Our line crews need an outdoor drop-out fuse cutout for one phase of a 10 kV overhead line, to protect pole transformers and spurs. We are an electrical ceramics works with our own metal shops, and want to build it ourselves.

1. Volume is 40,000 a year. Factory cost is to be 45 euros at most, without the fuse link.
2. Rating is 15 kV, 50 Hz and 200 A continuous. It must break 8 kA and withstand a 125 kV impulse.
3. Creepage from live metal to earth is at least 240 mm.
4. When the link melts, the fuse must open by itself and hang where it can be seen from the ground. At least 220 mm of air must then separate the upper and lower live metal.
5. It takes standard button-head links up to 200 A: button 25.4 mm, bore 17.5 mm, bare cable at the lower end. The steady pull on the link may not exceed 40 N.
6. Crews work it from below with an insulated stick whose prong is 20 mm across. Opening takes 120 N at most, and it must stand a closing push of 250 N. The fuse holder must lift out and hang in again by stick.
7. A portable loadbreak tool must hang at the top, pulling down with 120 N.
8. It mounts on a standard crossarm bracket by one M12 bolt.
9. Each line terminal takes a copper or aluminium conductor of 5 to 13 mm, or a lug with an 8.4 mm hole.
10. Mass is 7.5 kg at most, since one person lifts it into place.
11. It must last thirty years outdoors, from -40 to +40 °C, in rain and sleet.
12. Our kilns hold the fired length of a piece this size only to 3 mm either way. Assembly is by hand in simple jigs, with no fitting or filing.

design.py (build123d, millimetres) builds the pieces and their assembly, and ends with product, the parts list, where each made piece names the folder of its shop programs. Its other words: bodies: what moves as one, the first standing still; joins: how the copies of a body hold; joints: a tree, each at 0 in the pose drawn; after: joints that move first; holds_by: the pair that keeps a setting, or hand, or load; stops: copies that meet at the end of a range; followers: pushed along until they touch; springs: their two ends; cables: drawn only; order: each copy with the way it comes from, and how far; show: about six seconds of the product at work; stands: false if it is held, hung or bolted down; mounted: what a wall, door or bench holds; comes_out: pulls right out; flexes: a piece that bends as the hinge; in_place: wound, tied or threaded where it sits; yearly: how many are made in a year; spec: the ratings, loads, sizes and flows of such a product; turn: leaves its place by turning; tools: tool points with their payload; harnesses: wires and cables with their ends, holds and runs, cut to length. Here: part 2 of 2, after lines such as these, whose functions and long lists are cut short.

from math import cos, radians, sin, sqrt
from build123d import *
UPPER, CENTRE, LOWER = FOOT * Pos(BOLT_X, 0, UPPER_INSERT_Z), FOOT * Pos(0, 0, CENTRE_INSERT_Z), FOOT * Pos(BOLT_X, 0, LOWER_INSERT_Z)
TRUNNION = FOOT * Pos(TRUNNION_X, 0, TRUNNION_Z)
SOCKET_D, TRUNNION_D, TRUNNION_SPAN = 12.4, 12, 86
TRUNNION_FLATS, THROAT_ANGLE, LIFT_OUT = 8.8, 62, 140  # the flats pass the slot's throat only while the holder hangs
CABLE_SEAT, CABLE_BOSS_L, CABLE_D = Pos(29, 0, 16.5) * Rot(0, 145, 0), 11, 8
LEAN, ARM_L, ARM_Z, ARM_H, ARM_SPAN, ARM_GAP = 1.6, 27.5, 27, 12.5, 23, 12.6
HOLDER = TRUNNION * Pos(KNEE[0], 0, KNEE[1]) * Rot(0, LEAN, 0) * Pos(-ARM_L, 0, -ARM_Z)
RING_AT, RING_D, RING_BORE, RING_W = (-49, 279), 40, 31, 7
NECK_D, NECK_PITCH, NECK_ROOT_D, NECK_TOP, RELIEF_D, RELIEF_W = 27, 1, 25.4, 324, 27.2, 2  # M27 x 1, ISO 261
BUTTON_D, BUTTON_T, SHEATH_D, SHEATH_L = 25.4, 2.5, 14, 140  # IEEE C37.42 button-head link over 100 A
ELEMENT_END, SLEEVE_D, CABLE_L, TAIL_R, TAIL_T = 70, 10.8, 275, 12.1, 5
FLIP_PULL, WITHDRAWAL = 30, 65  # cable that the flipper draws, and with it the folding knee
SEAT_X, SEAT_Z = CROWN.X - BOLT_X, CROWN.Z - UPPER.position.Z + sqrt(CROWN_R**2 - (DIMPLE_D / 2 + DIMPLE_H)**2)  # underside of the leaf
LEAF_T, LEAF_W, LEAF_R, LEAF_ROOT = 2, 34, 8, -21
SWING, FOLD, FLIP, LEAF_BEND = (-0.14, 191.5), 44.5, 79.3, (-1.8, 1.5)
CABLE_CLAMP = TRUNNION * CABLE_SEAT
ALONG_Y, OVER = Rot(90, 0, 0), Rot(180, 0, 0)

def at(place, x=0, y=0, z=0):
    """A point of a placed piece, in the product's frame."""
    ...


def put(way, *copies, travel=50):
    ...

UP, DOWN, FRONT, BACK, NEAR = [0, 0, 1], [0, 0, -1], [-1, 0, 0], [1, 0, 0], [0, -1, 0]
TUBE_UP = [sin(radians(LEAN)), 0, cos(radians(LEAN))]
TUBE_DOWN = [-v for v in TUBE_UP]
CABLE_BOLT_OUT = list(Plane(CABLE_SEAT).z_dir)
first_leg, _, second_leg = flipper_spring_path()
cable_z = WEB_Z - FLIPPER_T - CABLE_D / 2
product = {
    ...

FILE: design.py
    "joints": [
        {"name": "swing", "type": "hinge", "on": "frame", "moves": "toggle", "at": at(TRUNNION), "axis": NEAR, "range": list(SWING), "holds_by": ["Contact leaf-1", "Cap-1"]},
        {"name": "flip", "type": "hinge", "on": "toggle", "moves": "flipper", "at": at(TRUNNION), "axis": NEAR, "range": [0, FLIP], "after": {"melt": WITHDRAWAL}},
        # The element holds until it melts; the flipper and then the folding knee draw the sleeve out by its cable
        {"name": "melt", "type": "slide", "on": "holder", "moves": "link end", "at": at(HOLDER, 0, 0, NECK_TOP - ELEMENT_END), "axis": TUBE_DOWN,
         "range": [0, WITHDRAWAL], "comes_out": True, "holds_by": ["Fuse link-1", "Link sleeve-1"]},
        {"name": "fold", "type": "hinge", "on": "toggle", "moves": "holder", "at": at(HOLDER, ARM_L, 0, ARM_Z), "axis": [0, 1, 0], "range": [0, FOLD],
         "after": {"melt": WITHDRAWAL, "flip": FLIP, "swing": 90}, "holds_by": ["Flipper-1", "Lower ferrule-1"]},
        # The leaf bends along its length; the contact strips also give, and stand as the cams press them
        {"name": "leaf", "type": "hinge", "on": "frame", "moves": "contact", "at": at(UPPER, LEAF_ROOT, 0, LEAF_T / 2), "axis": [0, 1, 0],
         "range": list(LEAF_BEND), "flexes": "Contact leaf-1"},
    ],
    "followers": [{"joint": "leaf", "between": ["Contact leaf-1", "Cap-1"], "toward": -1}],
    "stops": [
        {"joint": "swing", "at": SWING[0], "between": ["Upper ferrule-1", "Hook bracket-1"]},
        {"joint": "swing", "at": SWING[1], "between": ["Lower ferrule-1", "Lower terminal-1"]},
        {"joint": "flip", "at": 0, "between": ["Flipper-1", "Lower ferrule-1"]},
        {"joint": "flip", "at": FLIP, "between": ["Flipper-1", "Toggle-1"]},
        {"joint": "fold", "at": 0, "between": ["Lower ferrule-1", "Toggle-1"]},
        {"joint": "fold", "at": FOLD, "between": ["Lower ferrule-1", "Toggle-1"]},
        {"joint": "leaf", "at": LEAF_BEND[0], "between": ["Guide rivet-1", "Hood-1"]},
    ],
    "springs": [
        {"copy": "Contact spring-1", "from": ["contact", at(UPPER, SEAT_X, 0, SEAT_Z + LEAF_T)], "to": ["frame", at(UPPER, SEAT_X, 0, LEAF_T)]},
        {"copy": "Flipper spring-1", "from": ["flipper", at(TRUNNION * ALONG_Y, *first_leg @ 0)], "to": ["toggle", at(TRUNNION * ALONG_Y, *second_leg @ 1)]},
    ],
    # The link's own bare cable runs down the bore, round the flipper's nose and under the washer
    "harnesses": [{
        "name": "Link cable", "after": "Cable bolt-1",
        "ends": {"link": {"on": "Link sleeve-1", "by": "lead", "at": at(HOLDER, 0, 0, NECK_TOP - SHEATH_L), "out": TUBE_DOWN},
                 "bolt": {"on": "Link tail-1", "by": "screw", "at": at(CABLE_CLAMP, TAIL_R, 0, TAIL_T / 2), "out": list(Plane(CABLE_CLAMP * Rot(0, -22, 0)).x_dir)}},
        "runs": [{"via": ["link", CABLE_L, at(HOLDER, 0, 0, 20), at(HOLDER), at(TRUNNION, -37, 0, -9), at(TRUNNION, -26, 0, cable_z), at(TRUNNION, 6, 0, cable_z), "bolt"]}],
        "cables": [{"kind": "1x35 white flex cable, bare tinned copper", "d": CABLE_D, "from": "link", "to": "bolt", "cores": [["L", "1", "1", "grey", 200]]}]}],
    # The packing wire, which is cut off before use; only its turn round the lower ferrule is drawn
    "cables": [{"d": 0.8, "finish": "tin", "through": [
        ["holder", at(HOLDER, -16.5 * cos(a), -16.5 * sin(a), 21.2 + 13.5 * cos(a)), [sin(a), -cos(a), -0.8 * sin(a)]] for a in map(radians, range(0, 361, 45))]}],
    "order": [
        {"put": ["Insulator-1"]},
        put(BACK, "Centre insert-1"), {"put": ["Centre cement-1"], "in_place": "poured"},
        put(FRONT, "End insert-1", "End insert-2"), {"put": ["End cement-1", "End cement-2"], "in_place": "poured"},
        {"group": "upper contact", "steps": [{"put": ["Contact leaf-1"]}, put(UP, "Contact spring-1"), put(UP, "Hood-1"), put(UP, "Guide rivet-1")]},
        {"group": "hooks", "steps": [{"put": ["Hook bracket-1"]}, put(DOWN, "Hook-1")]},
        put(UP, "@upper contact"), put(UP, "Upper terminal-1"), put(UP, "Carriage bolt-1"),
        put(DOWN, "@hooks"), put(DOWN, "Lock washer-1", travel=25), put(DOWN, "Nut-1", travel=25),
        {"group": "bushed spring", "steps": [{"put": ["Flipper spring-1"]}, put(NEAR, "Spring bush-1")]},
        {"group": "fuse holder", "steps": [
            {"put": ["Liner-1"]}, {"put": ["Fuse tube-1"], "in_place": "wound"},
            put(TUBE_DOWN, "Lower ferrule-1"), put(TUBE_UP, "Upper ferrule-1"), put(NEAR, "Cross pin-1", "Cross pin-2", "Cross pin-3"),
            put(BACK, "Toggle-1"), put(NEAR, "Toggle pin-1"), put(DOWN, "@bushed spring"), put(DOWN, "Flipper-1"), put(NEAR, "Flipper shaft-1", travel=TRUNNION_SPAN + 15),
            # The link goes in cable first, and its tail is wound under the loosened washer
            put(TUBE_UP, "Fuse link-1", "Link sleeve-1", travel=SHEATH_L + 5), put(TUBE_UP, "Cap-1"),
            *[put(CABLE_BOLT_OUT, copy) for copy in ("Link tail-1", "Washer-1", "Lock washer-5", "Cable bolt-1")]]},
        {"group": "lower contact", "steps": [
            {"put": ["Hinge-1"]}, put(DOWN, "Contact strip-1", "Contact strip-2", travel=70),
            {"put": ["Backing spring-1", "Backing spring-2"], "path": [[3, 0, -3], [0, 0, -1], [40, 0, -40]]}, put(UP, *[f"Strip rivet-{n}" for n in (1, 2, 3, 4)]),
            {"put": ["@fuse holder"], "turn": {"at": at(TRUNNION), "axis": NEAR, "angle": LIFT_OUT}, "path": [[4, 0, 7.5], [-5, 0, 14], [0, 0, 15], [-80, 0, 0]]}]},
        {"put": ["@lower contact"], "path": [[0, 0, -50], [-200, 0, 0]]},
        put(DOWN, "Lower strap-1"), put(DOWN, "Lower terminal-1"), {"put": ["Carriage bolt-2"], "path": [[0, 0, -36], [0, -60, 0]]},
        put(UP, "Lock washer-2", travel=25), put(UP, "Nut-2", travel=25),
        {"put": ["Carriage bolt-3", "Carriage bolt-4"], "path": [[-36, 0, 0], [0, -60, 0]]},
        *[put(BACK, *pair, travel=35) for pair in (("Clamp seat-1", "Clamp seat-2"), ("Clamp keeper-1", "Clamp keeper-2"),
                                                   ("Lock washer-3", "Lock washer-4"), ("Nut-3", "Nut-4"))],
    ],
    "show": [
        {"move": {"melt": FLIP_PULL, "flip": FLIP}, "seconds": 0.6},  # the link melts
        {"move": {"swing": 41, "fold": FOLD, "melt": WITHDRAWAL}, "seconds": 0.8},  # the toggle folds and the cap sinks out of the dimple
        {"move": {"swing": 160, "fold": 5}, "seconds": 1.6},  # the holder drops out
        {"move": {"fold": 0}, "seconds": 0.4}, {"move": {"melt": 0, "flip": 0}, "seconds": 0.8},  # lifted out, given a new link and hung in again
        {"move": {"swing": 0}, "seconds": 1.8},
    ],
    "stands": False,
    "mounted": ["Centre insert-1"],
    "spec": {"volts": 15000, "amps": 200, "hz": 50, "ka": 8, "bil_kv": 125, "watts_lost": 12, "cooling": "AN", "grams": 6100,
             "mates": [["Carriage bolt-3", "stud M8"], ["Carriage bolt-4", "stud M8"], ["Centre insert-1", "crossarm bracket"], ["Upper ferrule-1", "button-head link"]],
             "loads": [{"on": "Hook-1", "newtons": 120, "way": DOWN},
                       *[{"on": "Upper ferrule-1", "newtons": n, "way": way, "at": at(HOLDER, RING_AT[0], 0, RING_AT[1])} for n, way in ((120, FRONT), (250, BACK))]],
             # The holder is swung open, then lifted out by its eye with an insulated stick
             "swap": {"pull": UP, "grip": "Toggle-1", "release": "swing", "live": True, "tools": True}},
}
